Caterers want to sell freshly cooked hot meals in supermarkets, stations and offices at hours when no cook is on site. They need an enclosed robotic kitchen. It takes an order, doses chilled ingredients, cooks them, serves the dish in a paper bowl, keeps it hot until the customer collects it, and washes its own cookware. Customers stand at the front and watch the food being made. Staff come only to refill and clean, and must be able to load ingredients without reaching into the cooking space.

The caterer owns the machine for years, so hygiene, safe access and quick service matter more than purchase price. It is a premium product, though waste is unwelcome. It stands indoors at up to 35 °C, and is hosed and wiped inside with detergents.

The maker is an automation and catering-equipment firm. It has machining, fabrication, electronics and assembly of its own, and regular suppliers of mouldings, castings, rubber, glass, coatings and standard components.

| Target or limit | Value |
|---|---|
| Yearly volume | 100 |
| Space when closed | 4.4 m wide, 2.1 m deep, 2.4 m high |
| Empty mass | 2,500 kg at most |
| Chilled ingredients | 36, at least 4.5 l of each, at 5 °C or below |
| Sauces | 3 |
| Dishes cooking at once | 3 |
| Heating a 1.3 kg dish from 5 to 95 °C | within 5 min |
| Finished dishes held | 8, at 63 °C or above |
| Paper bowl (given) | 188 mm rim, 80 mm high, 1.3 l |
| Force at a powered collection door's closing edge | 15 N at most |
| Finger gaps | 25 mm, to ISO 13854 |
| Electrical supply | 400 V three-phase, 32 A; 20.6 kW |
| Building connections | water G3/4, drain 40 mm, exhaust duct 400 × 100 mm |

## Design

**Cold on one side, customers on the other**

The brief sets four jobs that disturb each other: cold storage, cooking, hot holding and washing. I give the cold store a 900 mm bay on the left, the collection lockers a 900 mm bay on the right, and cooking and washing the 2,100 mm bay between them, behind a window. Staff load food and bowls from the left side and the back. Customers meet only the screen and the locker doors.

**Two arms, one for pots and one for bowls**

The dosing line and the outer lockers are 2,756 mm apart. A single six-axis arm with links of 425 and 392 mm would have to travel well over half a metre between them, and change from pot to bowl for every dish. Dosing, pouring and delivery would then queue behind each other. Two arms split the work: the left one carries pots, the right one bowls.

The left arm stands still. The right arm can't. A bowl enters its locker straight from behind, so the wrist has to come near the locker's own line, 1,085 mm to the side of the arm's base. The two links reach 817 mm. A 500 mm slide under the base cuts the distance to 585 mm. The top outer locker also asks about 510 mm of rise: √(585² + 510²) = 776 mm. That is close, so the arm's path there is still to be proved.

**36 ingredients through nine openings**

Side by side at a 102 mm pitch, 36 containers would take 3,672 mm, almost the whole machine. Four drawers of nine fit one bay, and each column of four shares one chute.

A hopper that narrows to a gate invites food to bridge. Each silo is instead a trough with nearly upright walls, and a 76 mm auger sweeps nearly its whole floor. The inside section of about 12,400 mm² times 447 mm gives 5.5 l, or 5.4 l with the auger in. One turn moves π/4 × (76² − 14²) × 66 mm, about 0.27 l after the flights' own volume. Load cells under the pot weigh each dose. An acetal gate closes each chute between doses.

Nine full silos load a drawer with 560 N. With shelf and motors it weighs about 75 kg; its runners are rated at 120 kg a pair and travel 660 mm.

**Pots that tumble their own food**

An upright pot needs a stirrer, which is one more thing to wash. I tilt three pots by 40° and turn them, with two ridges inside to lift the food. Lifting 1.3 kg at a 0.1 m radius takes 1.3 × 9.81 × sin 40° × 0.1 = 0.8 N m; the gear motor is rated at 6 N m. The pot is 1.5 mm ferritic 430 stainless, which an induction coil heats directly.

The dish and a pot of about 2.1 kg need (1.3 × 4.2 + 2.1 × 0.46) × 90 = 580 kJ. A 3.5 kW coil gives that in 165 s without losses, and in 275 s at 60 % efficiency.

The arm takes a pot by its side with a 900 N holding magnet. Pot and dish, 3.4 kg with their centre 140 mm out, tip it with 4.7 N m. The magnet resists with roughly 900 × 0.034 = 31 N m. Two pointed pins carry the turning load during the pour.

**What the arm joints carry**

Pot and dish sit up to 0.30 m from the first wrist axis: 3.4 × 9.81 × 0.30 = 10 N m. The gripper adds 1.7 N m. The small reducer bears 14 N m on average and 36 N m at peak. With a normal dish that leaves 2.3 N m for the wrist's own weight, which I have yet to work out. With the gripper, the arm's full 5 kg payload gives over 16 N m. That is allowed for short moves only.

At full stretch the shoulder carries 5 × 9.81 × 1.12 = 55 N m from the payload. Gripper and links bring this to about 125 N m by estimate, against 140 N m for the large reducer. Its motor gives 2.3 × 101 = 232 N m before losses. That exceeds the reducer's peak, so the drivers must limit the large motors to 1.8 N m and the small ones to 0.35 N m. The crossed-roller bearing in each reducer takes the tilting load. The brake slips at 1.6 × 101 = 162 N m, below the reducer's 190 N m peak, so a brake that catches a moving arm doesn't overload the gearing.

Three joints of each size per arm keep the number of different pieces low.

**Handing over a hot bowl**

Each locker has a glass door in front and a shutter behind, each with a sensed bolt. Only one of the two can open, so a customer never reaches the arm.

The door's clutch slips at 1.5 N m. At the lower, closing edge, 130 mm from the axis, that is 12 N. The short upper edge could push with 45 N, so the opening's hard edge stays 25 mm away from it and a soft lip fills the gap.

A 100 W mat under each floor is held at 85 °C. By estimate 47 W enter a bowl at 63 °C and 42 W leave it. A customer's hand can touch that floor, and metal at 85 °C burns skin within a second. It needs a cover that conducts poorly, but even 1 mm of plastic takes about 15 of the 47 W. So each bowl must get a lid as well, from a dispenser that still needs a place: with the steam kept in, only about 0.07 m² × 10 W/m²K × 8 K = 6 W leave for the locker's 55 °C air. Touch and holding are then to be tested.

**A frame that can be hosed**

The frame is mostly 50 mm square 304 tube with 3 mm walls, and 5 mm under slides and arms. The deck is 2 mm sheet, welded into one basin with a 25 mm kerb and a drain. Cables pass through 30 mm collars, higher than the kerb. The price is that the three bays can't be parted once the deck is welded, so the kitchen travels in one piece.

**Making 100 a year**

- Most sheet pieces are laser-cut and folded, because 100 kitchens don't pay for press tools. They need straight bends and open corners. The front and the wet areas are stainless, nearly all 304; sides, roof and back are coated DC01.
- Silos and augers reach 3,600 a year and earn injection moulds, so they have draft, and the auger's flights clear a two-part mould.
- Joint housings, 600 of each size, are sand-cast in A356 and machined at their seats.
- Flanges, rotor shafts and spindles are turned.

Reducers, frameless motors, slides, coils, pumps, refrigeration and switchgear are bought. The tool flange follows ISO 9409-1-50-4-M6.

**Power, cables and hoses**

Each arm's 48 V and bus cores run loose through the hollow joints, from board to board. Small motors carry their own drivers on CAN chains, which saves a cable per motor. The drawers have spiral leads. The switch cabinet's cables to cookers, washer and cold store run in two trays under the deck. Washer and deck drain through a grease trap.

**Building and opening it**

Weld each bay, bolt the three together, then weld the deck seams. The washer and floor units go in next, followed by cookers, arms and lockers. Window, front, hood, ceiling and duct follow, then the loaded cold store from the left. Side door, shell and rear door close it, and the filters slide in last.

For service the window lifts by 70° on gas struts, the side door opens on the drawers, and the washer slides out at the back. The side door is 1.7 m long, so that much floor must stay free beside the machine.

**Check against the brief**

- Volume: the processes suit 100 a year. Cost: not costed.
- Space: met, about 3,920 × 1,890 × 2,180 mm over hinges, beacon and main switch.
- Mass: about 2,000 kg by estimate; to be weighed.
- Ingredients: met, 36 at 5.4 l. Sauces: met, three canisters.
- Loading: met; the drawers come out through the side door, and the store's wall shields staff from the cookers. Washing: to be tested, three pots at a time.
- 5 °C: to be tested. The walls let in about 6.5 m² × 0.5 W/m²K × 30 K = 98 W against a 600 W cooler, but drawers and chutes add to it.
- Three dishes at once: met. Heating within 5 min: to be tested.
- Eight dishes held: met. 63 °C: to be tested, since the margin is only 5 W, and the floor's cover takes more than that until the bowls have lids.
- Bowl: met; the lockers are 264 mm wide inside and 122 mm high under the door's shaft.
- Closing force: 12 N from the clutch alone. Wide open, the door's own weight adds up to 0.5 N m / 130 mm, nearly 4 N. That takes it just past 15 N, so the target is missed there. The clutch must slip at 1.2 N m at most, its scatter included: (1.2 + 0.5) / 0.13 = 13 N.
- Finger gap: 25 mm at the openings' upper edges, but missed inside the top two lockers, where an open door's upper edge comes within about 20 mm of the rack's top plate. The top row must sit lower until the door's whole swing leaves 25 mm; how far has to be worked out.
- Supply: the 20.6 kW is to be measured. All ratings together come to nearly 22 kW, so it holds only if arms and slides don't draw their full 2.4 kW at once. The PLC must keep the washer's 4.5 kW boiler off while all three coils heat. The most is then two coils with the boiler: 22 − 3.5 = 18.5 kW. Evenly spread that is 27 A a phase; the real spread must be checked against the 32 A. Washing then takes longer.
- Water, drain and exhaust: met, with G3/4, 40 mm and 400 × 100 mm.
- Room at 35 °C: not shown for the closed switch cabinet, whose heat must be calculated before release.
- Hosing: the deck is built for it, but the arms miss it. Their wiper rings and foam gaskets stop splashes, not a jet, so the arms are only wiped. Each arm must get a waterproof cover, which staff pull over it and tie round its base before they hose. The load cells, the pot sensors, the guard locks, the denester and the lockers' motors and bolts have no jet rating either, and must be ordered to IP65.

Weak spots: the wrist at full payload, the top outer locker as the farthest reach, and arms without hard stops, which rely on the controller to keep off deck and walls. Their joint limits must be set on the control boxes' safety boards. The set screw in each cooker's spindle carries the tumbling torque but not the motor's full torque, so the driver must limit the current.

I haven't yet made these changes in the model that follows. The three at the lockers, the bowls' lids, the arms' covers and the IP65 parts hold up its release; the boiler's interlock and the drives' limits are software, but must work before any kitchen leaves the works.

design.py (build123d, millimetres) builds the pieces and their assembly, and ends with product, the parts list, where each made piece names the folder of its shop programs. Its other words: bodies: what moves as one, the first standing still; joins: how the copies of a body hold; joints: a tree, each at 0 in the pose drawn; stops: copies that meet at the end of a range; loops: pins that close a linkage; couples: gears, screws, belts and cables; followers: pushed along until they touch; cables: drawn only; order: each copy with the way it comes from, and how far; show: about six seconds of the product at work; carries: the load of its use; yearly: how many are made in a year; spec: the ratings, loads, sizes and flows of such a product; drives: what moves each axis; tools: tool points with their payload. Part 1 of 7:

FILE: design.py
"""Autonomous kitchen: a three-bay cabinet with two six-axis arms, three tumbling cookers, 36 chilled silos, a washer and eight lockers."""

import math
from collections import defaultdict, namedtuple
from functools import cache
from types import SimpleNamespace

from build123d import *


# Front
WIDTH, HEIGHT, DEPTH, FLOOR_GAP, CORNER = 3900, 2100, 1800, 80, 200
HALF, TOP = WIDTH / 2, FLOOR_GAP + HEIGHT
BAY = 1050  # from the middle to the seam between two bays
SEAM = 3
PANEL_SEAM, SILL, BAND_TOP, BAND_HALF = 632, 1010, 1955, 1780
WINDOW_HALF, WINDOW_LOW, WINDOW_HIGH = 967, 1111, 1896
FASCIA_DEPTH, SKIN = 50, 1.5
GLASS_FRONT, GLASS, BOND, CARRIER = 1, 6, 2, 2
CARRIER_Y = GLASS_FRONT + GLASS + BOND
SCREEN_X, SCREEN_Z, SCREEN_W, SCREEN_H = -1420, 1485, 480, 640
VESA = 200  # VESA MIS-F, M6
LOCKER_GLASS_X, LOCKER_KEY = 1154, (1683, 1080)
CLIP_W, CLIP_H, GLASS_CLIP_Z = 32, 10, (1744, 1944)

# The window lifts on two gas struts, for cleaning. Places are (y, z)
WINDOW_AXIS, WINDOW_SWING, WINDOW_HINGE_X = (8, 1990), 70, 700
SASH, SASH_WALL, SASH_HALF, SASH_Z = 30, 2, 1004, (1075, 1920)
STRUT_X, STRUT_TOP, STRUT_FOOT, STRUT_BALL = 1016, (37, 1680), (24, 1250), 14
LEDGE, EJECTOR_X, EJECTOR_STROKE, WINDOW_STOP_X = 3, 190, 30, 480

# The lower panel's locks, the pegs that it hangs on, and its magnetic catches, which hold anywhere within 5 of their place
PANEL_LOCK_X, LOCK_BLOCK, LOCK_BLOCK_L, PEG_D, PEG_L = 575, 40, 110, 12, 44
CATCH_Z, CATCH_D, CATCH_H, STRIKE, STRIKE_T = (200, 550), 25, 7.5, 36, 2

# Frame
TUBE, TUBE_WALL, BEAM_WALL, TUBE_R = 50, 3, 5, 6
INSET = 15  # of the frame behind the fascia's outline
SIDE, BASE, ROOF = HALF - INSET, FLOOR_GAP + INSET, TOP - INSET
FRONT_Y, REAR_Y = FASCIA_DEPTH + TUBE / 2, DEPTH - TUBE / 2
INNER_FRONT, INNER_REAR = FASCIA_DEPTH + TUBE, DEPTH - TUBE
POST_X, BAY_POST_X, HOOP_X, CORNER_RAIL_X, LEG_X = BAY - TUBE / 2, BAY + TUBE / 2, SIDE - TUBE / 2, 1715, 1400
BASE_Z, ROOF_Z, SILL_Z, HEAD_Z, END_HEAD_Z = BASE + TUBE / 2, ROOF - TUBE / 2, SILL + TUBE / 2, 1940, 1955
SCREEN_HEAD_Z = 1925
DECK, DECK_T, FLOOR_T, KERB = 880, 2, 3, 25
DECK_Z, FLOOR = DECK - DECK_T - TUBE / 2, BASE + TUBE + FLOOR_T
FOOT_X, FOOT_SPAN, FOOT_NOTCH = (BAY / 2, CORNER_RAIL_X), 1090, 44  # the feet stand back in the shadow under the floor
CABLE_HOLE, COLLAR_WALL, COLLAR_H = 50, 2, 30  # each cable hole in the deck has a collar, higher than the kerb
SHIM = 3  # left on each side of what goes in between welded members, and filled to suit
RIB_W, RIB_H, HOOD_RIB = 50, 25, 20

# Cell
PORTAL_Y, PORTAL_DEPTH, CEILING, HOOD = 1135, 100, 2040, 1970
CEILING_HALF, CEILING_FRONT, CEILING_REAR, CEILING_SCREWS, HOOD_SCREWS = BAY - TUBE - SHIM, INNER_FRONT + 8, PORTAL_Y + 25, (200, 620, 1050), (1250, 1650)
STRIP_Z, LIGHT_PANELS = 2027, ((-400, 1480), (200, 1500))
STRIP_SCREW_X, STRIP_SLOT, FAN_HOLE = 850, 5, 6  # the outer screws of the light strip sit in slots
PORTAL_RIB_Y, PORTAL_RIB_W, PORTAL_RIB_H = 1195, 30, 15
STORE_DOOR_Y, STORE_DOOR_Z, STORE_DOOR_W, STORE_DOOR_H, BEVEL = 673, 1724, 780, 580, 54
HANDLE_STRIP, HANDLE_LEDGE, HINGE_STRIP, LINER_T, STORE_DOOR_SWING = 107, 36, 27, 3, 75
GASKET, GASKET_FREE = 5, 6.3  # a door's gasket, shut and free
COVER_SEAL, COVER_SEAL_FREE = 4, 6  # a screwed cover's foam seal

# Arms
ARM_X, ARM_Y, ARM_Z = 525, 650, 1008
POSE = {"left": (82, 175, 122, -101, 171, -110), "right": (179, 194, 109, 123, -189, 90)}
BASE_HEIGHT, UPPER_ARM, FOREARM, FOREARM_OFFSET, WRIST_NECK, TOOL_LENGTH = 98.5, 425, 392, 67, 26, 47
BASE_D, BASE_FLANGE, BASE_PCD = 149, 12, 132
UPPER_D, FORE_D, ARM_WALL, UPPER_COLLAR, FORE_COLLAR = 86, 72, 3, 20, 8
ELBOW_END, ELBOW_END_D, ELBOW_SOCKET = 72, 84, 22
TOOL_D, TOOL_PILOT, TOOL_PCD = 63, 31.5, 50  # ISO 9409-1-50-4-M6
SLANT, RATIO, BOARD_T = 18, 101, 1.6
LOWER_SPACER, MIDDLE_SPACER, UPPER_SPACER = 12, 10, 15
BRAKE_STROKE, CAP_GAP, CAP_GASKET, GASKET_FLAT = 2.5, 1.35, 2, 1
STAR_T, STAR_GAP, BRAKE_FLANGE, BRAKE_PACK = 2, 1.5, 1.5, 3  # the pack is spring and collar together
SOLENOID_D, SOLENOID_H, BRAKE_ANGLE, BRAKE_LEAD_ANGLE, MOTOR_LEAD_ANGLE = 16, 10, 90, 120, -25
SLEEVE_BUSH_L, CONNECTOR_Z, LINK_PIN_Z, UPPER_BORE, FORE_BORE = 6, 40, 10, 72, 58
OUTPUT_RING_D, HEAD_T, HEAD_GAP = 29, 0.9, 0.4  # the output's code ring, the reading heads under the board, and their air gap
PLAY, SNUG, STRETCH = 0.05, 0.02, 0.975  # of a pilot, a bearing's seat and a rubber ring

# The two joint modules. z runs from the output's face to the cap, x toward the side port.
# rated is the mean torque that the reducer bears
LARGE = SimpleNamespace(
    name="Large", d=116, gap=6, out=64, port=74, port_d=110, rim=104, top=140, crown=14, cap_wall=2.5,
    spigot=96, spigot_len=14, hollow=76, collar=104, seal=114, way=20, way_z=93,
    case=107, nose=86, pilot=80, case_z=(10, 20, 28, 38), case_pcd=96, hub=64, hub_z=8, hub_pcd=48, wave_z=(27, 37),
    bearing=(25, 37, 7), front_z=42, rear_z=77, stator=85, stator_z=(52, 76), rotor=52, rotor_seat=28, shaft_bore=18, sleeve=16,
    chamber=106, plate_z=78, plate_t=4, boss=43, spacer_pcd=95, lead_r=(38, 38), trunk_r=46.5, brake_r=30, star_tip=32, brake_collar=38, spring_t=0.5, spring_free=1.45, spring_gap=0.9, shaft_end=101, bush=20, code_ring=(41, 35),
    side_screw=(4, 16, 6), case_screw=(4, 16, 6), hub_screw=(5, 16, 8), tight=0.04, lead=4.5, core=2.6, rated=140, peak=190)
SMALL = SimpleNamespace(
    name="Small", d=78, gap=4, out=53, port=47, port_d=72, rim=82, top=113, crown=10, cap_wall=2,
    spigot=62, spigot_len=9, hollow=46, collar=66, seal=76, way=14, way_z=71,
    case=70, nose=54, pilot=50, case_z=(8, 15, 21, 29), case_pcd=62, hub=38, hub_z=6, hub_pcd=24, wave_z=(21, 28),
    bearing=(15, 24, 5), front_z=33, rear_z=59, stator=50, stator_z=(41, 57), rotor=30, rotor_seat=17, shaft_bore=11, sleeve=10,
    chamber=70, plate_z=60, plate_t=3, boss=27, spacer_pcd=60, lead_r=(21, 29.5), trunk_r=30, brake_r=22, star_tip=24, brake_collar=24, spring_t=0.3, spring_free=0.85, spring_gap=0.5, shaft_end=82, bush=12, code_ring=(36, 31),
    side_screw=(3, 12, 4), case_screw=(3, 12, 4), hub_screw=(3, 12, 8), tight=0.03, lead=3.3, core=1.7, rated=14, peak=36)

# Gripper, pot and bowl
GRIP_D, GRIP_LENGTH, GRIP_FLOOR, MAGNET_D, MAGNET_LENGTH, PIN_D, PIN_PITCH = 76, 42, 7, 68, 26, 8, 40
POT_RIM, POT_MOUTH, POT_FOOT, POT_DEPTH, POT_T = 240, 220, 202, 145, 1.5
LUG_R, LUG_Z, LUG_W, LUG_H, LUG_T = 140, 75, 70, 60, 3
COUPLING_T = 6  # thick enough to carry the magnet's flux
HUB_T, HUB_HEX, HUB_PLAY, STUD_D, STUD_PCD, RIDGE_Z = 6, 40, 0.3, 10, 164, (20, 95)
BOWL_RIM, BOWL_NECK, BOWL_FOOT, BOWL_H, BOWL_LEDGE = 188, 180, 165, 80, 66
FORK_REACH, FORK_TOP, FORK_H, FORK_T, FORK_PRONG = 256, 38, 55, 2, 60

# Cookers
COOKER_X, COOKER_PITCH, MOUTH_Y, MOUTH_Z, TILT = -556, 320, 220, 1163, 40
COOKER_PLATE, COOKER_T, COLUMN_D, SPINDLE_PCD, SPINDLE_END = -30, 3, 101.6, 78, -80
ROLLER_D, ROLLER_Z, ROLLER_ANGLE = 40, 118, 40
COOKER_FOOT, COOKER_SCREWS, FOOT_GASKET, FOOT_GASKET_FREE = (170, 160), (150, 135), 1.6, 2
COIL_T, SENSOR_X, SENSOR_HEAD = 20, 66, 16
SPILL_PAN, SPILL_PAN_AT = (325, 176, 40), (-851, 200)  # GN 1/3

# Lockers
LOCKER_X, LOCKER_LOW, LOCKER_PITCH, LOCKER_ROWS = (1327, 1610), 1110, 215, 4
DOOR_W, DOOR_H, CLAMP, DOOR_PANE = 260, 150, 60, 6
DOOR_AXIS_Y, DOOR_AXIS_Z, SHUTTER_Y, SHUTTER_Z = 25, 128, 325, 145
DOOR_SHAFT, BOLT_Z, BOLT_STROKE, LIP_Y, LOCKER_END_T = 12, 25, 6, 8.3, 6
RACK_HALF, RACK_WALL, RACK_FRONT, RACK_REAR = 132, 3, 13, 345
LOCKER_SILL, LOCKER_HEAD, GUARD_SLOT = -4, 185, 3.5  # the opening's hard edge stays 25 off the swinging door, as ISO 13854 asks for a finger
CLUTCH_D, CLUTCH_L, SLIP_TORQUE, DOOR_MOTOR_SHAFT, DOOR_MOTOR_FLAT, SHAFT_HALF = 9.5, 10, 1.5, 6, 2.5, RACK_HALF - 1
HEATER, HEATER_T, HOLDING_HEAT, PAD_T, PAD_Y = 240, 10, 85, 10, (45, 305)

# Cold store and silos
STORE_X, STORE_Y, STORE_Z = (-1820, -BAY), (110, 1580), (1110, 2060)
STORE_WALL, STORE_SKIN, LINTEL, HATCH_Z = 50, 0.8, 65, (1115, 1972)
BEARER_X = (-1875, -1298)  # the bearers start behind the side door's stay, and end short of the open gates
SILO_COLUMNS, SILO_ROWS, SILO_PITCH, SHELF_PITCH = 9, 4, 102, 195  # a pot under the last chute clears the portal post
SILO_X, SILO_Y, SHELF_Z = -1680, 657, 1189
SILO_LENGTH, SILO_W, SILO_H, SILO_AXIS, TROUGH_R, SILO_WALL = 450, 98, 160, 42.5, 41.5, 2.5
SILO_DRAFT, SPOUT_L, SILO_OUTLET, BOSS_L, SILO_BEARING, COMB_H = 1.2, 49, 77.4, 12, 14.2, 85
AUGER_D, AUGER_CORE, AUGER_HEX, AUGER_PITCH, AUGER_TURNS, AUGER_START = 76, 14, 8, 66, 7, 26  # 0.27 l a turn, in pockets 31 deep and 36 to 63 wide
FLIGHT_ROOT, FLIGHT_TIP, FLIGHT_WEB, AUGER_SHAFT_L = 3.2, 2, 2.4, 484
FEEDER_EARS, FEEDER_EAR_ANGLE = 56, 60  # the motors' ears stand aslant, so the last screw is clear of the shelf's edge
SHELF_W, SHELF_BACK, RACK_L, DOG_STROKE = SILO_COLUMNS * SILO_PITCH + 10, 44, 510, 7.5
CHUTE_W, CHUTE_DEPTH, CHUTE_H, CHUTE_T, CHUTE_GAP, CHUTE_PORT, BOOT_T, BOOT_LIP, BOOT_FLANGE = 90, 72, 785, 1, 10, 83, 2, 2, 3
CURTAIN_T, FLAP_W, FLAP_HINGE, FLAP_CUT = 1.5, 80, 36, 1.2
HEADER_D, HEADER_WALL, HEADER_Z, HANGER_T, HANGER_SCREWS, HEADER_JET, JET_SPLAY = 22, 5, 1985, 6, (-1280, -1250), 1.5, 18
CHEEK_FLANGE, CHEEK_BOLT, CHEEK_BOLT_PITCH, STORE_SPACER, STORE_SPACER_WALL = 30, 16, 170, 16, 4
BOOT_DROP, GATE_L, GATE_W, GATE_T, GATE_TAIL, GATE_STROKE, GATE_WIPE = 10, 84, 96, 10, 22, 85, 0.3
GATE_DRIVE_L, GATE_EARS, GATE_SCREWS, GATE_PLATE_T = 150, 70, 30, 2
SHELF_L, SHELF_T, SHELF_LIP, RUNNER_T, RUNNER_STAGE = SHELF_BACK + SILO_LENGTH - 10, 3, 24, 26, 330
SCALE_W, SCALE_L, SCALE_Y, SCALE_Z, LOAD_CELL_PITCH = 176, 1036, 647, 913, 900
SAUCE_CAN_X, SAUCE_CAN_Y, SAUCE_NOZZLE, PUMP_AT, PUMP_PITCH = (-1640, -1440, -1240), 1445, (-1180, 1137), (-1682, 1915), 54

# Extraction: baffle, a welded duct with two cassettes that slide out at the back, fan, and a spigot for the building's exhaust duct
DUCT_W, DUCT_H, DUCT_Y, DUCT_MARGIN, INLET_W, INLET_Y = 700, 90, (210, 1166), 25, 600, (240, 480)
BAFFLE_FRAME, BAFFLE_SCREWS = (680, 280), (650, 200)
FILTER_BOX_X, FILTER_BOX_Z, FILTER_L, FILTER_H, FILTER_GUIDE = (COOKER_X - DUCT_W / 2, -90), (1986, 2100), 575, 110, 20
FILTERS, FILTER_MOUTH, FILTER_HATCH = {"Fine filter": (-425, 150), "Carbon filter": (-229, 200)}, (-501, -128), (440, 134)  # a cassette's middle and width
GUTTER = 14  # the store's door swings under it
FAN_X, FAN_Y, FAN_W, FAN_H, EXHAUST_W, EXHAUST_H, EXHAUST_Z, EXHAUST_END = 520, 1400, 440, 160, 400, 100, 2045, DEPTH + 40

# Washer
WASHER_X, WASHER_Y, WASHER_TOP = (-870, 0), 1260, 1163
WASHER_DEPTH, WASH_RACK, WASH_MOUTH, WASH_MOUTH_Z = 620, 500, 540, (970, 1143)
WASHER_BACK, WASHER_GAP, REAR_SILL_Z = 1760, 4, 1205  # it stands in a niche of the deck, and slides out at the back under the rear sill
DRAWER_T, WASHER_BEAM, WASHER_SKIRT = 3, HOOD_RIB, 9
WASHER_T, WASHER_HEM, HOOD_HEM = 2, 760, 860
TANK_L, TANK_W, TANK_Z, TANK_FLOOR, TANK_SLOPE, TANK_R = 518, 550, 800, 200, 30, 3  # it holds 15 l under the spray arm
SUMP_X, STRAINER = -124, (236, 190, 25)
STANDPIPE_D, STANDPIPE_WALL, STANDPIPE_L, SPRAY_Z, SPRAY_ARM, SPRAY_JOURNAL, SPRAY_BUSH, SPRAY_BORE = 32, 5, 150, 912, (40, 25, 470), 22, 25, 16
WASH_JET, WASH_JETS, DRIVE_JET_R = 3.5, (-215, -155, -95, -45, 65, 125, 185, 225), 200
RINSE_D, RINSE_WALL, RINSE_L, RINSE_Z, RINSE_JET, RINSE_JETS = 12, 1.5, 550, (958, 1150), 1.2, (-80, -160, -330, -410)
POT_SEAT_D, POT_SEAT_PITCH = 212, 246
BREATHER_AT, BREATHER_SLOT, BREATHER_PITCH, BREATHER_SLOTS = (-475, 1500), (2, 40), 6, 8  # in the tank's roof, outside the jets' circle
DRAIN_PUMP_D, DRAIN_PORT, DRAIN_VALVE, DRAIN_VALVE_AT = 80, 25, 40, (60, 0, 130)
DOME_X, DOME_Y, DOME_TOP = -150, 880, 1169

# Slides of the washer and of the right arm, and the bowl magazine
STROKE, SLIDE_H, TABLE, TABLE_HOLES = 500, 68, 180, 150
SLIDE_FEET_X, SLIDE_FEET_Y, WASHER_SLIDE_X = (-75, POST_X - ARM_X), 102, 120
SLIDE_COVER, SLIDE_COVER_Z = 66, (58, 60)
MAGAZINE_X, MAGAZINE_Y, MAGAZINE_H = 1530, 1350, 250

# Equipment under the deck. Sizes are width, depth and height
GENERATOR, GENERATOR_X, GENERATOR_Y = (240, 380, 130), (-850, -520, -190), 580
CONTROL_BOX, CONTROL_X, CONTROL_Y = (460, 255, 450), 520, (1130, 1520)
TRAP, TRAP_AT, COMPUTER, COMPUTER_AT = (300, 280, 320), (790, 290), (250, 230, 110), (1400, 900)
CONDENSER_AT, EXTINGUISHER_AT, EXTINGUISHER_H, LEAK_TRAY_AT = (-1440, 1505), (-1400, 400), 550, (280, 300)
TRAY_Y, FRONT_TRAY_Y = 1680, 885  # the cables to the left bay pass in front of the washer
TRAYS = {"Cable tray": (TRAY_Y, (300, BAY), (ARM_X + SLIDE_FEET_X[0], POST_X)), "Front tray": (FRONT_TRAY_Y, (-BAY, 70), (-POST_X, WASHER_SLIDE_X + SLIDE_FEET_X[0]))}  # y, ends and beams
FEEDER_MOTOR_L, DOOR_MOTOR_L, COOKER_MOTOR_L, COIL_LEAD, SCREEN_PLUG_Z = 75, 62, 115, -80, 1265

# Service doors and covers
SIDE_HINGE_Y, REAR_HINGE_X, HINGE_OFFSET, LOCK_PLATE, DOOR_SWING = 1771, 1906, 10, 6, 95
REAR_DOOR_X, REAR_DOOR_Z = (1088, REAR_HINGE_X - HINGE_OFFSET), (1120, 1860)
SIDE_SWING, STAY_Y, STAY_L, STAY_T, STAY_BUSH, DOUBLER_T, SIDE_STOP_Y = 90, 1480, 500, 6, 12, 5, 500
STILE, STILE_Y, STILE_Z, HATCH_GASKET, HATCH_GASKET_FREE = 40, 225, (1095, 1900), 10, 14
LATCH_Y, LATCH_D, LATCH_CAM, LATCH_SLOT, LATCH_SCREWS, LATCH_TURN = 130, 22, 50, (105, 169), 44, 90
COVER_X, COVER_Z, COVER_W, COVER_H = 1440, 465, 680, 660


# ---------------------------------------------------------------- Features that many pieces share

PITCH = {3: 0.5, 4: 0.7, 5: 0.8, 6: 1, 8: 1.25, 10: 1.5, 16: 2}
CLEAR = {3: 3.4, 4: 4.5, 5: 5.5, 6: 6.6, 8: 9, 10: 11}
UPWARD, DOWNWARD = (Align.CENTER, Align.CENTER, Align.MIN), (Align.CENTER, Align.CENTER, Align.MAX)
CUT = Mode.SUBTRACT

# A screw's holes stand once, where the screw is placed; each piece then takes them from this table.
Bore = namedtuple("Bore", "at along d depth tap tap_depth sink blind ream pitch")
HOLES = defaultdict(list)


def block(x0, x1, y0, y1, z0, z1, mode=Mode.ADD):
    with Locations(((x0 + x1) / 2, (y0 + y1) / 2, (z0 + z1) / 2)):
        Box(abs(x1 - x0), abs(y1 - y0), abs(z1 - z0), mode=mode)


def rod(d, z0, z1, at=((0, 0),), plane=Plane.XY, mode=Mode.ADD):
    with Locations(*[plane.location * Pos(x, y, (z0 + z1) / 2) for x, y in at]):
        Cylinder(d / 2, abs(z1 - z0), mode=mode)


def ring(outer, inner, z0, z1):
    rod(outer, z0, z1)
    rod(inner, z0, z1, mode=CUT)


def turned(*corners, mode=Mode.ADD):
    """Revolves an outline about z. A corner is (diameter, z) or (diameter, z, chamfer)."""
    spots, outline = [Vector(c[0] / 2, c[1]) for c in corners], []
    for k, (corner, spot) in enumerate(zip(corners, spots)):
        sides = (spots[k - 1], spots[(k + 1) % len(spots)])
        outline += [spot + (side - spot).normalized() * corner[2] for side in sides] if len(corner) > 2 else [spot]
    with BuildSketch(Plane.XZ, mode=Mode.PRIVATE) as profile:
        Polygon(*outline, align=None)
    revolve(profile.sketch, Axis.Z, mode=mode)


def bent(t, *legs):
    """Section of a bent sheet that starts along x with its metal above. A leg is a length, or a bend (degrees to the left, inside radius)."""
    def side(offset):
        spot, heading, edges = Vector(0, offset), Vector(1, 0), []
        for leg in legs:
            if isinstance(leg, tuple):
                angle, inside = leg
                arm = heading.rotate(Axis.Z, -90) * (inside + t - offset if angle > 0 else -inside - offset)
                edges.append(Edge.make_three_point_arc(*[spot - arm + arm.rotate(Axis.Z, angle * f) for f in (0, 0.5, 1)]))
                heading = heading.rotate(Axis.Z, angle)
            else:
                edges.append(Edge.make_line(spot, spot + heading * leg))
            spot = edges[-1] @ 1
        return edges
    low, high = side(0), side(t)
    return Face(Wire([*low, Edge.make_line(low[-1] @ 1, high[-1] @ 1), *high[::-1], Edge.make_line((0, t), (0, 0))]))


def strip(start, heading, up, width, t, *legs):
    """A bent strip, centred on start; its metal lies on the side of up."""
    across = Vector(heading).cross(Vector(up))
    section = Plane(Vector(start) - across * width / 2, heading, across) * bent(t, *legs)
    extrude(section, width, dir=across)


def tray(w, h, t, right=0, back=0, left=0, front=0, r=None):
    """A sheet of w by h outside on z = 0 with flanges of these outside heights, and open corners. The radii are r, or one thickness."""
    r = r or t
    x0, x1 = -w / 2 + (r + t) * bool(left), w / 2 - (r + t) * bool(right)
    y0, y1 = -h / 2 + (r + t) * bool(front), h / 2 - (r + t) * bool(back)
    block(x0, x1, y0, y1, 0, t)
    x, y = (x0 + x1) / 2, (y0 + y1) / 2
    for high, start, heading, width in ((right, (x1, y), (1, 0), y1 - y0), (back, (x, y1), (0, 1), x1 - x0), (left, (x0, y), (-1, 0), y1 - y0), (front, (x, y0), (0, -1), x1 - x0)):
        if high:
            strip(start, heading, (0, 0, 1), width, t, (math.copysign(90, high), r), abs(high) - r - t)


def grid(w, h):
    return [(x * w / 2, y * h / 2) for x in (-1, 1) for y in (-1, 1)]


def polar(r, angle):
    return r * math.cos(math.radians(angle)), r * math.sin(math.radians(angle))


def circle(pcd, count, start=0):
    return [polar(pcd / 2, start + 360 * k / count) for k in range(count)]


def screw_holes(piece):
    """Cuts the piece's clearance holes, countersinks, tapped holes and dowel holes."""
    kinds = defaultdict(list)
    for h in HOLES[piece]:
        kinds[h[2:]].append(Plane(h.at, z_dir=-Vector(h.along)).location)
    for (d, depth, tap, tap_depth, sink, blind, ream, _), places in kinds.items():
        with Locations(*places):
            if tap:
                Cylinder(tap / 2, tap_depth, align=DOWNWARD, mode=CUT)
            if blind or not tap:
                Cylinder(d / 2, depth, align=DOWNWARD, mode=CUT)
            if sink:
                with Locations((0, 0, 0.5)):
                    Cone(d / 4, sink / 2 + 0.5, sink / 2 + 0.5 - d / 4, align=DOWNWARD, mode=CUT)
            if blind and ream:
                with Locations((0, 0, -depth)):
                    Cone(0, d / 2 - 0.1, 0.3 * (d - 0.2), align=DOWNWARD, mode=CUT)


# ---------------------------------------------------------------- Standard parts

SOCKET_HEAD = {3: (5.5, 2.5), 4: (7, 3), 5: (8.5, 4), 6: (10, 5), 8: (13, 6)}
BUTTON_HEAD = {4: (7.6, 2.5), 5: (9.5, 3), 6: (10.5, 4)}
RIVET_NUT = {4: (6, 8), 5: (7, 9), 6: (9, 11), 8: (11, 14)}  # hole, and length as set
CLINCH_NUT = {5: (6.4, 8.7, 2), 6: (8.7, 11, 4)}  # hole, body and height
STANDOFF_D, STANDOFF_L = 7.1, 6


def hexagon(flats, z0, z1, mode=Mode.ADD):
    with BuildSketch(Plane.XY.offset(z0), mode=Mode.PRIVATE) as outline:
        RegularPolygon(flats / 2, 6, major_radius=False)
    extrude(outline.sketch, z1 - z0, mode=mode)


def make_cap_screw(d, length):
    head, key = SOCKET_HEAD[d]
    with BuildPart() as screw:
        turned((0, -length), (d, -length), (d, 0), (head, 0), (head, d), (0, d))
        hexagon(key, d / 2, d, CUT)
    return screw.part


def make_button_screw(d, length):
    head, key = BUTTON_HEAD[d]
    with BuildPart() as screw:
        turned((0, -length), (d, -length), (d, 0), (head, 0), (head, 0.1 * d), (d, 0.55 * d), (0, 0.55 * d))
        hexagon(key, 0.15 * d, d, CUT)
    return screw.part


def make_sunk_screw(d, length):
    with BuildPart() as screw:
        turned((0, -length), (d, -length), (d, -0.62 * d), (2.24 * d, 0), (0, 0))
        hexagon((d + 1) / 2, -0.4 * d, 0, CUT)
    return screw.part


def make_nut(d, flats, high):
    with BuildPart() as nut:
        hexagon(flats, 0, high)
        rod(d, 0, high, mode=CUT)
    return nut.part


def make_rivet_nut(d):
    with BuildPart() as nut:  # without its flush head and the bulge behind the wall
        ring(RIVET_NUT[d][0], d, -RIVET_NUT[d][1], 0)
    return nut.part


def make_clinch_nut(d):
    shank, body, high = CLINCH_NUT[d]
    with BuildPart() as nut:
        turned((d, -0.9), (shank, -0.9), (shank, 0), (body, 0), (body, high), (d, high))
    return nut.part


def make_clinch_stud(d, length):
    with BuildPart() as stud:
        rod(d, 0, length)
    return stud.part


def make_standoff():
    with BuildPart() as standoff:
        ring(STANDOFF_D, 5, 0, STANDOFF_L)
    return standoff.part


def make_shim():
    with BuildPart() as shim:
        ring(20, CLEAR[6], -SHIM, 0)
    return shim.part


def make_set_screw(d, length):
    with BuildPart() as screw:
        rod(d, -length, 0)
        hexagon(d / 2, -d / 2, 0, CUT)
    return screw.part


def make_dowel(d, length):
    with BuildPart() as dowel:
        turned((0, 0), (d, 0, d / 10), (d, length, d / 10), (0, length))
    return dowel.part


def make_spacer(length, stud):
    with BuildPart() as spacer:
        hexagon(5.5, 0, length)
        rod(3, -stud, 0)
        rod(3, length - 8, length, mode=CUT)
    return spacer.part


def make_inner_ring(bore, outside, width):
    with BuildPart() as race:
        ring(bore + 0.31 * (outside - bore), bore, 0, width)
    return race.part


def make_outer_ring(bore, outside, width):
    """The outer ring with the balls and seals, which stand back from its faces."""
    inner, land = bore + 0.31 * (outside - bore) + 0.1, outside - 0.3 * (outside - bore)
    with BuildPart() as race:
        turned((inner, 0.3), (land, 0.3), (land, 0), (outside, 0), (outside, width), (land, width), (land, width - 0.3), (inner, width - 0.3))
    return race.part


def make_grommet(hole=CABLE_HOLE, bore=40, wall=DECK_T, barb=0):
    """The lower lip, or a smaller barb in its place, is pushed through the hole."""
    lip = hole + (6 if hole > 12 else 3)
    with BuildPart() as grommet:  # without the membrane that closes round the cables
        turned((bore, -2), (hole - 2 if barb else lip, -2), (barb or lip, 0), (hole, 0), (hole, wall), (lip, wall), (lip, wall + 2), (bore, wall + 2))
    return grommet.part


# ---------------------------------------------------------------- Joint modules

def port_of(s):
    """The face of a housing's side port, with z pointing out of it."""
    return Pos(s.port, 0, s.out) * Rot(0, 90, 0)


def rim_of(s):
    """The housing's slanted rim, under the cap."""
    return Plane(Pos(0, 0, s.rim) * Rot(0, -SLANT, 0))


def star_z(s):
    return s.plate_z + s.plate_t + LOWER_SPACER


def board_z(s):
    return star_z(s) + STAR_T + MIDDLE_SPACER


def housing_blank(s, extra=6):
    """Barrel and side port, blended, and longer at all three ends."""
    with BuildPart() as blank:
        with Locations(Pos(0, 0, s.gap - extra) * Rot(0, 0, 180)):
            Cylinder(s.d / 2, s.top, align=UPWARD)
        rod(s.port_d, -s.port, extra, plane=Plane(port_of(s)))
        fillet([e for e in blank.edges() if e.geom_type not in (GeomType.LINE, GeomType.CIRCLE)], 2.5)
    return blank.part


def port_room(s, extra=6):
    """The cored room in the side port, and the cable way from it into the barrel."""
    with BuildPart() as room:
        rod(s.spigot - 6, -s.port, extra, plane=Plane(port_of(s)))
        with Locations(Rot(0, 0, 180)):
            Cylinder(s.d / 2 - 2, s.top, align=UPWARD, mode=CUT)
        rod(s.way, s.stator / 2, s.port, [(0, s.way_z)], Plane.YZ)
    return room.part


def make_housing(s):
    blank, room = housing_blank(s), port_room(s)
    seat, web, race = s.case_z[2], s.case_z[3] + 1, s.bearing[1] - SNUG
    lip, floor = s.bearing[1] - s.bearing[2] // 2, s.front_z + s.bearing[2]
    with BuildPart() as housing:
        add(blank)
        split(bisect_by=Plane.XY.offset(s.gap))
        split(bisect_by=Plane(port_of(s)), keep=Keep.BOTTOM)
        split(bisect_by=rim_of(s), keep=Keep.BOTTOM)
        # Seats of the reducer, the front bearing, the stator and the end plate
        turned((0, s.gap), (s.case + 1.4, s.gap), (s.case + 0.4, s.gap + 0.5), (s.case + 0.4, seat), (s.pilot, seat, 0.4), (s.pilot, web), (lip, web),
               (lip, s.front_z), (race, s.front_z), (race, floor), (s.stator - 6, floor), (s.stator - 6, s.stator_z[0]),
               (s.stator, s.stator_z[0]), (s.stator, s.plate_z, 0.4), (s.chamber, s.plate_z), (s.chamber, s.top), (0, s.top), mode=CUT)
        add(room, mode=CUT)
        with Locations(port_of(s)):
            Cylinder(s.spigot / 2, s.spigot_len, align=DOWNWARD, mode=CUT)
            Cone(s.spigot / 2 - 0.5, s.spigot / 2 + 0.5, 1, align=DOWNWARD, mode=CUT)
        screw_holes(f"{s.name} housing")
    return housing.part


def cap_dome(s, wall=0):
    """The cap's outside, or with a wall its inside, running on below the rim."""
    low = s.rim - s.d / 2 * math.tan(math.radians(SLANT)) - 5
    high, r = s.top - wall - low, s.d / 2 - wall
    with BuildPart() as dome:
        with Locations(Pos(0, 0, low) * Rot(0, 0, 90)):
            Cone(r, r - high * math.tan(math.radians(1.5)), high, align=UPWARD)
        fillet(dome.edges().sort_by(Axis.Z)[-1], s.crown - wall)
    return dome.part


def cap_bosses(s):
    low = board_z(s) + BOARD_T + UPPER_SPACER
    limit = cap_dome(s, s.cap_wall / 2)
    with BuildPart() as bosses:
        with Locations(*[(x, y, low) for x, y in circle(s.spacer_pcd, 3, 60)]):
            Cone(4.7, 5.2, s.top - low, align=UPWARD)
        add(limit, mode=Mode.INTERSECT)
    return bosses.part


def cap_wells(s):
    low = board_z(s) + BOARD_T + UPPER_SPACER
    with BuildPart() as wells:
        rod(CLEAR[3], low, low + 2, circle(s.spacer_pcd, 3, 60))
        with Locations(*[(x, y, low + 2) for x, y in circle(s.spacer_pcd, 3, 60)]):
            Cone(3.1, 3.5, s.top - low, align=UPWARD)
    return wells.part


def make_cap(s):
    outside, inside, bosses, wells = cap_dome(s), cap_dome(s, s.cap_wall), cap_bosses(s), cap_wells(s)
    with BuildPart() as cap:
        add(outside)
        add(inside, mode=CUT)
        split(bisect_by=rim_of(s).offset(CAP_GAP))
        add(bosses)
        add(wells, mode=CUT)
    return cap.part


def make_cap_gasket(s):
    longer = 1 / math.cos(math.radians(SLANT))
    with BuildPart() as gasket:
        with BuildSketch():
            SlotOverall((s.d - 1.2) * longer, s.d - 1.2)
            SlotOverall(s.chamber * longer, s.chamber, mode=CUT)
            split(bisect_by=Plane.YZ.offset(GASKET_FLAT - (s.d - 1.2) * longer / 2))  # a flat keeps it clear of the vestige of the cap's gate
        extrude(amount=CAP_GASKET)
    return gasket.part


def flange_top(s):
    """The side of an output flange that meets the reducer: seal land, hub, pilot recess and the sleeve's seat."""
    return [(s.collar, 0), (s.collar, s.gap - 0.5, 0.5), (s.hub + 6, s.gap - 0.5), (s.hub + 6, s.hub_z + 1.5), (s.hub, s.hub_z + 1.5, 0.3),
            (s.hub, s.hub_z), (s.sleeve + 0.1, s.hub_z, 0.3), (s.sleeve + 0.1, 1), (s.sleeve - 2, 1), (s.sleeve - 2, 0)]


def spigot(s, z=0):
    """The spigot that enters a side port whose face lies at z."""
    end = z - s.spigot_len + 0.5
    return [(s.hollow, end), (s.spigot - PLAY, end, 0.5), (s.spigot - PLAY, z)]


def make_output_flange(s):
    with BuildPart() as flange:
        turned(*flange_top(s), (s.hollow, 0), *spigot(s))
        screw_holes(f"{s.name} output flange")
    return flange.part


def make_wrist_neck():
    s = SMALL
    with BuildPart() as neck:
        turned(*flange_top(s), (s.hollow, 0), *spigot(s, -WRIST_NECK), (s.port_d, -WRIST_NECK), (s.port_d, 0))
        screw_holes("Wrist neck")
    return neck.part


def make_tool_flange():
    s, face = SMALL, -TOOL_LENGTH
    with BuildPart() as flange:
        turned(*flange_top(s), (TOOL_PILOT, 0), (TOOL_PILOT, face, 0.5), (TOOL_D, face, 0.5), (TOOL_D, face + 6.5), (s.seal, face + 6.5, 2), (s.seal, 0))
        screw_holes("Tool flange")
    return flange.part


def make_sleeve(s):
    """Guards the cable, and carries the output's angle up to the board."""
    end = board_z(s) - 2
    with BuildPart() as sleeve:
        ring(s.sleeve, s.sleeve - 2, 1, end)
    return sleeve.part


def make_rotor_shaft(s):
    journal, end, shoulder = s.bearing[0] + SNUG / 2, s.bearing[0] - 1 + s.tight, star_z(s) - BRAKE_FLANGE
    with BuildPart() as shaft:
        turned((s.shaft_bore, s.wave_z[0]), (end, s.wave_z[0], 0.3), (end, s.wave_z[1]), (journal, s.wave_z[1], 0.2),
               (journal, s.front_z + s.bearing[2]), (s.rotor_seat - PLAY, s.front_z + s.bearing[2], 0.3), (s.rotor_seat - PLAY, s.rear_z, 0.3), (journal, s.rear_z),
               (journal, shoulder, 0.2), (end, shoulder), (end, s.shaft_end, 0.3),
               (s.bush, s.shaft_end, 0.3), (s.bush, s.shaft_end - SLEEVE_BUSH_L), (s.shaft_bore, s.shaft_end - SLEEVE_BUSH_L))
    return shaft.part


def make_end_plate(s):
    race, low, face = s.bearing[1] - SNUG, s.plate_z - 1.5, s.plate_z + s.plate_t
    seat, lip = s.rear_z + s.bearing[2], s.bearing[1] - s.bearing[2] // 2
    with BuildPart() as plate:
        turned((race, low, 0.3), (s.stator - PLAY, low, 0.3), (s.stator - PLAY, s.plate_z), (s.chamber - 1, s.plate_z), (s.chamber - 1, face),
               (s.boss, face), (s.boss, seat + 2, 0.5), (lip, seat + 2), (lip, seat), (race, seat))
        screw_holes(f"{s.name} end plate")
    return plate.part


def make_brake_star(s):
    """Loose on the hub and sprung against its flange, it slips at 1.6 N m (large) or 0.3 N m (small): less than the reducer's peak."""
    with BuildPart() as star:
        with BuildSketch():
            Circle(s.brake_r - 7)
            with PolarLocations(s.star_tip - 7, 4, 45):
                Rectangle(14, 6)
            Circle((s.bearing[0] + 1.25) / 2, mode=CUT)
        extrude(amount=STAR_T)
    return star.part


def make_brake_hub(s):
    """Stops on the shaft's shoulder. Its sleeve passes through star and spring, and the collar stops on the sleeve's end."""
    bore, top = s.bearing[0] - 1, BRAKE_FLANGE + STAR_T + s.spring_gap
    with BuildPart() as hub:
        turned((bore, 0, 0.3), (s.brake_collar, 0), (s.brake_collar, BRAKE_FLANGE), (bore + 2, BRAKE_FLANGE), (bore + 2, top), (bore, top))
    return hub.part


def make_brake_collar(s):
    bore, top = s.bearing[0] - 1, BRAKE_PACK - s.spring_gap
    with BuildPart() as collar:
        turned((bore, 0, 0.3), (s.brake_collar, 0), (s.brake_collar, top), (bore, top))
    return collar.part


def make_brake_spring(s):
    """A disc spring, as high as it is when free. It works on the flat of its curve: 0.1 more or less squeeze moves its force by 6% at most."""
    inside, outside, t = s.bearing[0] + 1.4, s.brake_collar - 1, s.spring_t
    with BuildPart() as spring:
        turned((outside, 0), (outside, t), (inside, s.spring_free), (inside, s.spring_free - t))
    return spring.part


def make_star_guard(s):
    """Lies round the brake star; the leads pass outside it, in notches that the housing closes."""
    with BuildPart() as guard:
        with BuildSketch():
            Circle(s.chamber / 2 - 0.5)
            Circle(s.star_tip + STAR_GAP, mode=CUT)
            with Locations(*circle(s.spacer_pcd, 3, 60)):
                Circle(CLEAR[3] / 2, mode=CUT)
            for r, angle, width in ((s.lead_r[1], MOTOR_LEAD_ANGLE, s.lead + 0.5), (s.trunk_r, 0, 3 * s.core), (s.lead_r[1], BRAKE_LEAD_ANGLE, 2.5)):
                SlotCenterPoint(polar(r + 10, angle), polar(r, angle), width, mode=CUT)
        extrude(amount=STAR_T)
    return guard.part


def make_sleeve_bush(s):
    """Centres the sleeve, and so the output's code ring, in the rotor shaft."""
    with BuildPart() as bush:
        turned((s.sleeve + 0.04, -SLEEVE_BUSH_L), (s.bush, -SLEEVE_BUSH_L, 0.3), (s.bush, 0), (s.sleeve + 0.04, 0, 0.3))
    return bush.part


def make_driver_board(s):
    with BuildPart() as board:
        ring(s.chamber - 2, s.sleeve - 2, 0, BOARD_T)
        rod(3.2, 0, BOARD_T, circle(s.spacer_pcd, 3, 60), mode=CUT)
        rod(6, 0, BOARD_T, [(s.chamber / 2 - 7, 0)], mode=CUT)  # cable way
    return board.part


def make_reducer_case(s):
    z = s.case_z
    with BuildPart() as case:
        turned((s.hub + 0.1, z[0]), (s.nose, z[0]), (s.nose, z[1]), (s.case, z[1]), (s.case, z[2]), (s.pilot - PLAY, z[2]), (s.pilot - PLAY, z[3], 0.5), (s.hub + 0.1, z[3]))
        screw_holes(f"{s.name} reducer case")
    return case.part


def make_flexspline(s):
    web = s.case_z[1] + 2
    with BuildPart() as cup:
        turned((s.sleeve + 2, s.hub_z), (s.hub - PLAY, s.hub_z, 0.3), (s.hub - PLAY, s.wave_z[1]), (s.hub - 2, s.wave_z[1]), (s.hub - 2, web), (s.sleeve + 2, web))
        screw_holes(f"{s.name} flexspline")
    return cup.part


def make_wave_generator(s):
    with BuildPart() as wave:
        ring(s.hub - 2.1, s.bearing[0] - 1, *s.wave_z)
    return wave.part


def make_stator(s):
    with BuildPart() as stator:
        ring(s.stator - PLAY, s.rotor + 1, *s.stator_z)
    return stator.part


def make_rotor(s):
    with BuildPart() as rotor:
        ring(s.rotor, s.rotor_seat, s.stator_z[0] + 1, s.stator_z[1] - 1)
    return rotor.part


def make_motor_encoder(s):
    with BuildPart() as encoder:
        ring(s.code_ring[0], s.bearing[0] - 0.9, star_z(s) + STAR_T + BRAKE_PACK, s.shaft_end)
        with BuildSketch(Plane.XY.offset(s.shaft_end)):
            Circle(s.code_ring[0] / 2)
            Circle(s.code_ring[1] / 2, mode=CUT)
        extrude(amount=board_z(s) - HEAD_T - HEAD_GAP - s.shaft_end)
    return encoder.part


def make_output_encoder(s):
    with BuildPart() as encoder:
        ring(OUTPUT_RING_D, s.sleeve + 0.1, s.shaft_end + 0.5, board_z(s) - HEAD_T - HEAD_GAP)
    return encoder.part


def make_seal_ring(s):
    with BuildPart() as seal:
        ring(s.seal, s.collar * STRETCH, 0, s.gap)
    return seal.part


def make_brake_solenoid():
    """Pulls 2 N over the open gap on a pulse of 30 W, and then holds on 1 W."""
    with BuildPart() as solenoid:
        turned((0, -4), (4, -4), (4, 0), (SOLENOID_D, 0), (SOLENOID_D, SOLENOID_H), (4.1, SOLENOID_H), (4.1, 4.5 + BRAKE_STROKE), (7.1, 4.5 + BRAKE_STROKE), (7.1, 1.5), (0, 1.5))
    return solenoid.part


def make_brake_pin():
    """The solenoid holds it clear of the star; without power its spring sets it between the teeth."""
    with BuildPart() as pin:
        turned((0, 1.5), (7, 1.5), (7, 4.5), (4, 4.5), (4, LOWER_SPACER - 0.5, 0.3), (0, LOWER_SPACER - 0.5))
    return pin.part


# ---------------------------------------------------------------- Arm links

def make_arm_base():
    s = LARGE
    with BuildPart() as base:
        turned((90, 0), (BASE_D, 0, 0.5), (BASE_D, BASE_FLANGE, 1), (s.port_d, BASE_FLANGE, 3), (s.port_d, BASE_HEIGHT),
               (s.spigot, BASE_HEIGHT, 0.5), (s.spigot, BASE_HEIGHT - s.spigot_len), (90, BASE_HEIGHT - s.spigot_len))
        screw_holes("Arm base")
    return base.part


def make_upper_collar():
    s, plug = LARGE, UPPER_D - 2 * ARM_WALL - 0.2
    with BuildPart() as collar:
        turned(*spigot(s)[1:], (s.collar, 0, 0.5), (s.collar, s.gap), (s.port_d, s.gap), (s.port_d, s.gap + 4), (UPPER_D + 2, UPPER_COLLAR),
               (plug, UPPER_COLLAR), (plug, UPPER_COLLAR + 25, 1), (UPPER_BORE, UPPER_COLLAR + 25), (UPPER_BORE, 0.5 - s.spigot_len))
        screw_holes("Upper collar")
    return collar.part


def make_upper_tube():
    with BuildPart() as tube:
        ring(UPPER_D, UPPER_D - 2 * ARM_WALL, 0, UPPER_ARM - 2 * (LARGE.port + UPPER_COLLAR))
        screw_holes("Upper tube")
    return tube.part


def elbow_bend(wall=0):
    """The forearm's tapering quarter bend, from the elbow's output down and out along x, and longer at both ends."""
    neck, extra = LARGE.spigot_len, 24
    throat = FOREARM_OFFSET - neck - ELBOW_END_D / 2
    pivot = LARGE.port_d / 2 + throat
    with BuildPart() as bend:
        sections = []
        for angle, d in ((0, LARGE.port_d), (15, 109), (30, 106), (45, 100), (60, 93), (75, 87), (90, ELBOW_END_D)):
            c, s = polar(1, angle)
            with BuildSketch(Plane((pivot - c * (throat + d / 2), 0, -neck - s * (throat + d / 2)), (-c, 0, -s), (s, 0, -c))) as section:
                Circle(d / 2 - wall)
            sections.append(section.sketch)
        loft()
        extrude(sections[0], -neck - extra)
        extrude(sections[-1], ELBOW_END - pivot + extra)
    return bend.part


ELBOW_WALL = 9
ELBOW_MOUTH = Pos(ELBOW_END, 0, -FOREARM_OFFSET) * Rot(0, 90, 0)


def make_forearm_elbow():
    outside, inside = elbow_bend(), elbow_bend(ELBOW_WALL)
    with BuildPart() as elbow:
        add(outside)
        for mouth in (Location(), ELBOW_MOUTH):
            split(bisect_by=Plane(mouth), keep=Keep.BOTTOM)
        add(inside, mode=CUT)
        for mouth, d, depth in ((Location(), LARGE.spigot, LARGE.spigot_len), (ELBOW_MOUTH, FORE_D + 0.2, ELBOW_SOCKET)):
            with Locations(mouth):
                Cylinder(d / 2, depth, align=DOWNWARD, mode=CUT)
                Cone(d / 2 - 0.5, d / 2 + 0.5, 1, align=DOWNWARD, mode=CUT)
        screw_holes("Forearm elbow")
    return elbow.part


def make_forearm_tube():
    with BuildPart() as tube:
        ring(FORE_D, FORE_D - 2 * ARM_WALL, 0, FOREARM - SMALL.port - FORE_COLLAR - ELBOW_END + ELBOW_SOCKET)
        screw_holes("Forearm tube")
    return tube.part


def make_forearm_ring():
    with BuildPart() as seal:
        ring(ELBOW_END_D - 2, FORE_D * STRETCH, 0, 4)
    return seal.part


def make_forearm_collar():
    s, plug = SMALL, FORE_D - 2 * ARM_WALL - 0.2
    with BuildPart() as collar:
        turned(*spigot(s), (FORE_D, 0), (FORE_D, FORE_COLLAR), (plug, FORE_COLLAR), (plug, FORE_COLLAR + 20, 1), (FORE_BORE, FORE_COLLAR + 20), (FORE_BORE, 4), (s.hollow, 4))
        screw_holes("Forearm collar")
    return collar.part

# ---------------------------------------------------------------- Gripper, pot and bowl fork

def make_tool_socket():
    with BuildPart() as socket:
        rod(8, -8, 0)
        hexagon(10, 0, 3)
        rod(9, 3, 14)
    return socket.part


def make_gripper_body():
    seat = GRIP_LENGTH - MAGNET_LENGTH
    with BuildPart() as body:
        turned((20, -4), (TOOL_PILOT - PLAY, -4, 0.5), (TOOL_PILOT - PLAY, 0), (GRIP_D, 0, 3), (GRIP_D, GRIP_LENGTH, 1), (MAGNET_D, GRIP_LENGTH, 0.5),
               (MAGNET_D, seat), (MAGNET_D - 3, seat), (MAGNET_D - 3, GRIP_FLOOR), (20, GRIP_FLOOR))
        screw_holes("Gripper body")
    return body.part


def make_gripper_magnet():
    with BuildPart() as magnet:
        turned((0, -MAGNET_LENGTH), (MAGNET_D - 0.1, -MAGNET_LENGTH, 0.5), (MAGNET_D - 0.1, 0), (0, 0))
        screw_holes("Gripper magnet")
    return magnet.part


def make_gripper_pin():
    with BuildPart() as pin:
        turned((0, -10), (6 - PLAY, -10, 0.5), (6 - PLAY, 0), (PIN_D, 0), (PIN_D, 4), (2, 13), (0, 13))  # its point finds a hole that is 3 off
    return pin.part


POT_LEAN = math.degrees(math.atan((POT_MOUTH - POT_FOOT) / 2 / POT_DEPTH))
POT_HEEL, POT_LIP = 12, 4


def pot_radius(z):
    """Of the pot's outside."""
    lean = math.radians(POT_LEAN)
    heel = POT_HEEL + POT_T
    return POT_FOOT / 2 - POT_HEEL + heel / math.cos(lean) + (z - heel) * math.tan(lean)


def make_pot():
    lean = math.radians(POT_LEAN)
    wall = (POT_DEPTH - POT_T - (POT_HEEL + POT_T + POT_LIP) * (1 - math.sin(lean))) / math.cos(lean)
    lip = POT_RIM / 2 - (POT_FOOT / 2 - POT_HEEL + (POT_HEEL + POT_T + POT_LIP) * math.cos(lean) + wall * math.sin(lean))
    with BuildPart() as pot:
        revolve(Plane.XZ * bent(POT_T, POT_FOOT / 2 - POT_HEEL, (90 - POT_LEAN, POT_HEEL), wall, (POT_LEAN - 90, POT_LIP), lip), Axis.Z)
    return pot.part


def make_pot_lug():
    """Its face carries the coupling plate; its two legs are cut to the pot's wall."""
    with BuildPart() as lug:
        tray(LUG_W, LUG_H, LUG_T, back=40, front=40)
        for y in (-LUG_H / 2, LUG_H / 2 - LUG_T):
            rod(2 * pot_radius(LUG_Z + y + LUG_T), y - 1, y + LUG_T + 1, [(LUG_R - COUPLING_T, 0)], Plane.ZX, CUT)
        rod(PIN_D + 0.3, 0, LUG_T, circle(PIN_PITCH, 2), mode=CUT)
    return lug.part


def make_pot_ridge():
    """Lifts the food as the pot turns"""
    low, high = RIDGE_Z
    with BuildPart() as ridge:
        with BuildSketch(Plane.XZ) as outline:
            Polygon(*[(pot_radius(z) - POT_T - inward, z) for z, inward in ((low, 0), (high, 0), (high - 25, 14), (low + 10, 14))], align=None)
            fillet(outline.vertices().sort_by(Axis.X)[:2], 10)
        extrude(amount=1, both=True)
    return ridge.part


def make_pot_hub():
    """Its play on the spindle lets the lug stand 2 off its indexed place at most"""
    with BuildPart() as hub:
        rod(66, -HUB_T, 0)
        hexagon(HUB_HEX + HUB_PLAY, -HUB_T, 0, CUT)
    return hub.part


def make_pot_foot():
    """One of the three studs that the pot stands on. They are austenitic and form no ring, so the coil hardly heats them"""
    with BuildPart() as foot:
        rod(STUD_D, -HUB_T, 0)
    return foot.part


def make_coupling_plate():
    with BuildPart() as plate:
        rod(GRIP_D, 0, COUPLING_T)
        rod(PIN_D + 0.3, 0, COUPLING_T, circle(PIN_PITCH, 2), mode=CUT)
    return plate.part


def make_fork_neck():
    end = FORK_REACH - BOWL_NECK / 2 - 0.5 - FORK_T
    with BuildPart() as neck:
        with BuildSketch(Plane.ZY) as outline:
            Polygon((COUPLING_T, -22), (80, -22), (end, 6), (end, FORK_TOP - 2), (72, 0), (30, 0), (COUPLING_T, 24), align=None)
            fillet([v for v in outline.vertices() if 10 < v.X < end - 1], 20)
        extrude(amount=3, both=True)
    return neck.part


def make_fork_band():
    r = BOWL_NECK / 2 + 0.5
    with BuildPart() as band:
        strip((r + FORK_T, 0, FORK_PRONG), (0, 0, -1), (-1, 0, 0), FORK_H, FORK_T, FORK_PRONG, (180, r), FORK_PRONG)
    return band.part


def make_bowl(stack=0):
    """A paper bowl; a stack of nested ones has a longer rim."""
    top = BOWL_H - BOWL_LEDGE + stack
    with BuildPart() as bowl:
        turned((0, -BOWL_LEDGE), (BOWL_FOOT, -BOWL_LEDGE), (BOWL_NECK, 0), (BOWL_RIM, 0), (BOWL_RIM, top), (BOWL_RIM - 2, top),
               (BOWL_RIM - 2, 1), (BOWL_NECK - 2, 1), (BOWL_FOOT - 2, 1 - BOWL_LEDGE), (0, 1 - BOWL_LEDGE))
    return bowl.part


# ---------------------------------------------------------------- Frame

# Length, wall and depth of each sawn tube
TUBES = {
    "Centre post": (ROOF - BASE, TUBE_WALL, TUBE),
    "Bay post": (ROOF - BASE, TUBE_WALL, TUBE),
    "Portal post": (ROOF - TUBE - DECK, TUBE_WALL, PORTAL_DEPTH),
    "Long rail": (2 * (BAY - TUBE), TUBE_WALL, TUBE),
    "Rear post": (REAR_SILL_Z - BASE_Z - TUBE, TUBE_WALL, TUBE),
    "Rear rail": (POST_X - WASHER_SLIDE_X - SLIDE_FEET_X[0] - TUBE, TUBE_WALL, TUBE),
    "Cross rail": (SIDE - BAY - 2 * TUBE, TUBE_WALL, TUBE),
    "Depth rail": (INNER_REAR - INNER_FRONT, TUBE_WALL, TUBE),
    "Side rail": (INNER_REAR - INNER_FRONT, TUBE_WALL, TUBE),
    "Long beam": (INNER_REAR - INNER_FRONT, BEAM_WALL, TUBE),
    "Cross beam": (POST_X + WASHER_SLIDE_X + SLIDE_FEET_X[0] - TUBE, BEAM_WALL, TUBE),
    "Short beam": (680, BEAM_WALL, TUBE),
    "Store bearer": (BEARER_X[1] - BEARER_X[0], TUBE_WALL, TUBE),
    "Store leg": (STORE_Z[0] - TUBE - DECK, TUBE_WALL, TUBE),
}


def tube_section(plane, wall, depth=TUBE):
    with BuildSketch(plane, mode=Mode.PRIVATE) as section:
        RectangleRounded(TUBE, depth, TUBE_R)
        RectangleRounded(TUBE - 2 * wall, depth - 2 * wall, TUBE_R - wall, mode=CUT)
    return section.sketch


def make_tube(name):
    length, wall, depth = TUBES[name]
    with BuildPart() as tube:
        extrude(tube_section(Plane.XY, wall, depth), length)
        screw_holes(name)
    return tube.part


HOOP_R, HOOP_REACH, HOOP_HALF = CORNER - INSET - TUBE / 2, HOOP_X - BAY - TUBE, (ROOF_Z - BASE_Z) / 2


def make_hoop():
    with BuildPart() as hoop:
        with BuildLine(Plane.XZ) as path:
            FilletPolyline((0, -HOOP_HALF), (HOOP_REACH, -HOOP_HALF), (HOOP_REACH, HOOP_HALF), (0, HOOP_HALF), radius=HOOP_R)
        sweep(tube_section(Plane((0, 0, -HOOP_HALF), (0, 1, 0), (1, 0, 0)), TUBE_WALL), path.wire())
        screw_holes("Hoop")
    return hoop.part


def make_foot_socket():
    with BuildPart() as socket:
        turned((16, -5), (36, -5, 1), (36, 0), (23.8, 0), (23.8, 22, 1), (16, 22))
    return socket.part


def make_foot():
    with BuildPart() as foot:
        turned((0, 0), (80, 0), (80, 10), (30, 24), (16, 24), (16, BASE + 30), (0, BASE + 30))
        hexagon(22, 24, 36)
    return foot.part


INNER_DEPTH, MIDDLE_Y = INNER_REAR - INNER_FRONT - 2, (INNER_FRONT + INNER_REAR) / 2
FOOT_Y = (MIDDLE_Y - FOOT_SPAN / 2, MIDDLE_Y + FOOT_SPAN / 2)
COOKERS = [Pos(COOKER_X + k * COOKER_PITCH, MOUTH_Y, MOUTH_Z) * Rot(TILT, 0, 0) * Pos(0, 0, -POT_DEPTH) for k in (-1, 0, 1)]
COLUMN_END = -(COOKERS[0].position.Z - DECK - FOOT_GASKET - COOKER_T) / math.cos(math.radians(TILT))
COLUMN_Y = (COOKERS[0] * Pos(0, 0, COLUMN_END)).position.Y
DECK_SPLIT = WASHER_Y - WASHER_DEPTH / 2 - WASHER_GAP
TRACK_WAY, CEILING_WAY, LEFT_WAY, SCALE_WAY, RIGHT_WAY, LOCKER_WAYS = (750, 850), (940, 1570), (-1780, 1640), (-1600, 1300), (1800, 1640), [(1150, 200), (1830, 200)]
WINDOW_WAY, LEFT_ARM_WAY, DOME_WAY = (300, 150), (-ARM_X, 885), (DOME_X + 80, DOME_Y)
DECK_DRAIN, DRAIN_D, DRAIN_WALL, DRAIN_L = (200, 520), 40, 2, 60
COIL_WAYS = [(at.position.X + 12, 330) for at in COOKERS]
DECK_WAYS = {"Front deck": [TRACK_WAY, LEFT_ARM_WAY, WINDOW_WAY, DOME_WAY, *COIL_WAYS], "Rear deck": [(920, 1260), CEILING_WAY], "Left deck": [LEFT_WAY, SCALE_WAY], "Right deck": [*LOCKER_WAYS, RIGHT_WAY]}


def make_floor(name, width):
    with BuildPart() as floor:
        tray(width, INNER_DEPTH, FLOOR_T)
        screw_holes(name)
    return floor.part


def deck_sheet(x0, x1, y0, y1, *edges):
    """The five decks are seam-welded into one basin, with a kerb turned up along these edges."""
    with BuildPart() as sheet:
        tray(abs(x1 - x0), y1 - y0, DECK_T, **dict.fromkeys(edges, KERB))
    return Pos((x0 + x1) / 2, (y0 + y1) / 2) * sheet.part


def make_front_deck():
    sheet = deck_sheet(-BAY, BAY, INNER_FRONT + 1, DECK_SPLIT, "front")
    with BuildPart() as deck:
        add(sheet)
        rod(DRAIN_D - 2 * DRAIN_WALL, 0, DECK_T, [DECK_DRAIN], mode=CUT)
        rod(96, 0, DECK_T, [(at.position.X, COLUMN_Y) for at in COOKERS], mode=CUT)
        rod(CABLE_HOLE, 0, DECK_T, DECK_WAYS["Front deck"], mode=CUT)
        screw_holes("Front deck")
    return deck.part


def make_rear_deck():
    sheet = deck_sheet(WASHER_X[1] + WASHER_GAP, BAY, DECK_SPLIT, INNER_REAR - 1, "back")
    with BuildPart() as deck:
        add(sheet)
        rod(CABLE_HOLE, 0, DECK_T, DECK_WAYS["Rear deck"], mode=CUT)
        screw_holes("Rear deck")
    return deck.part


def make_side_deck():
    sheet = deck_sheet(-BAY, WASHER_X[0] - WASHER_GAP, DECK_SPLIT, INNER_REAR - 1, "back")
    with BuildPart() as deck:
        add(sheet)
    return deck.part


def make_end_deck(name, side):
    sheet = deck_sheet(side * BAY, side * (SIDE - 15), INNER_FRONT + 1, INNER_REAR - 1, "front", "back", "right" if side > 0 else "left")
    with BuildPart() as deck:
        add(sheet)
        rod(CABLE_HOLE, 0, DECK_T, DECK_WAYS[name], mode=CUT)
        screw_holes(name)
    return deck.part


def make_drain_spigot():
    with BuildPart() as spigot:
        ring(DRAIN_D, DRAIN_D - 2 * DRAIN_WALL, 0, DRAIN_L)
    return spigot.part


def make_cable_collar():
    with BuildPart() as collar:
        ring(CABLE_HOLE + 2 * COLLAR_WALL, CABLE_HOLE, 0, COLLAR_H)
    return collar.part


def make_collar_cap():
    seat = (CABLE_HOLE + 2 * COLLAR_WALL) * STRETCH
    with BuildPart() as cap:  # without the membrane that closes round the cables
        turned((40, 0), (seat, 0), (seat, -12), (CABLE_HOLE + 10, -12), (CABLE_HOLE + 10, 3, 1.5), (40, 3))
    return cap.part
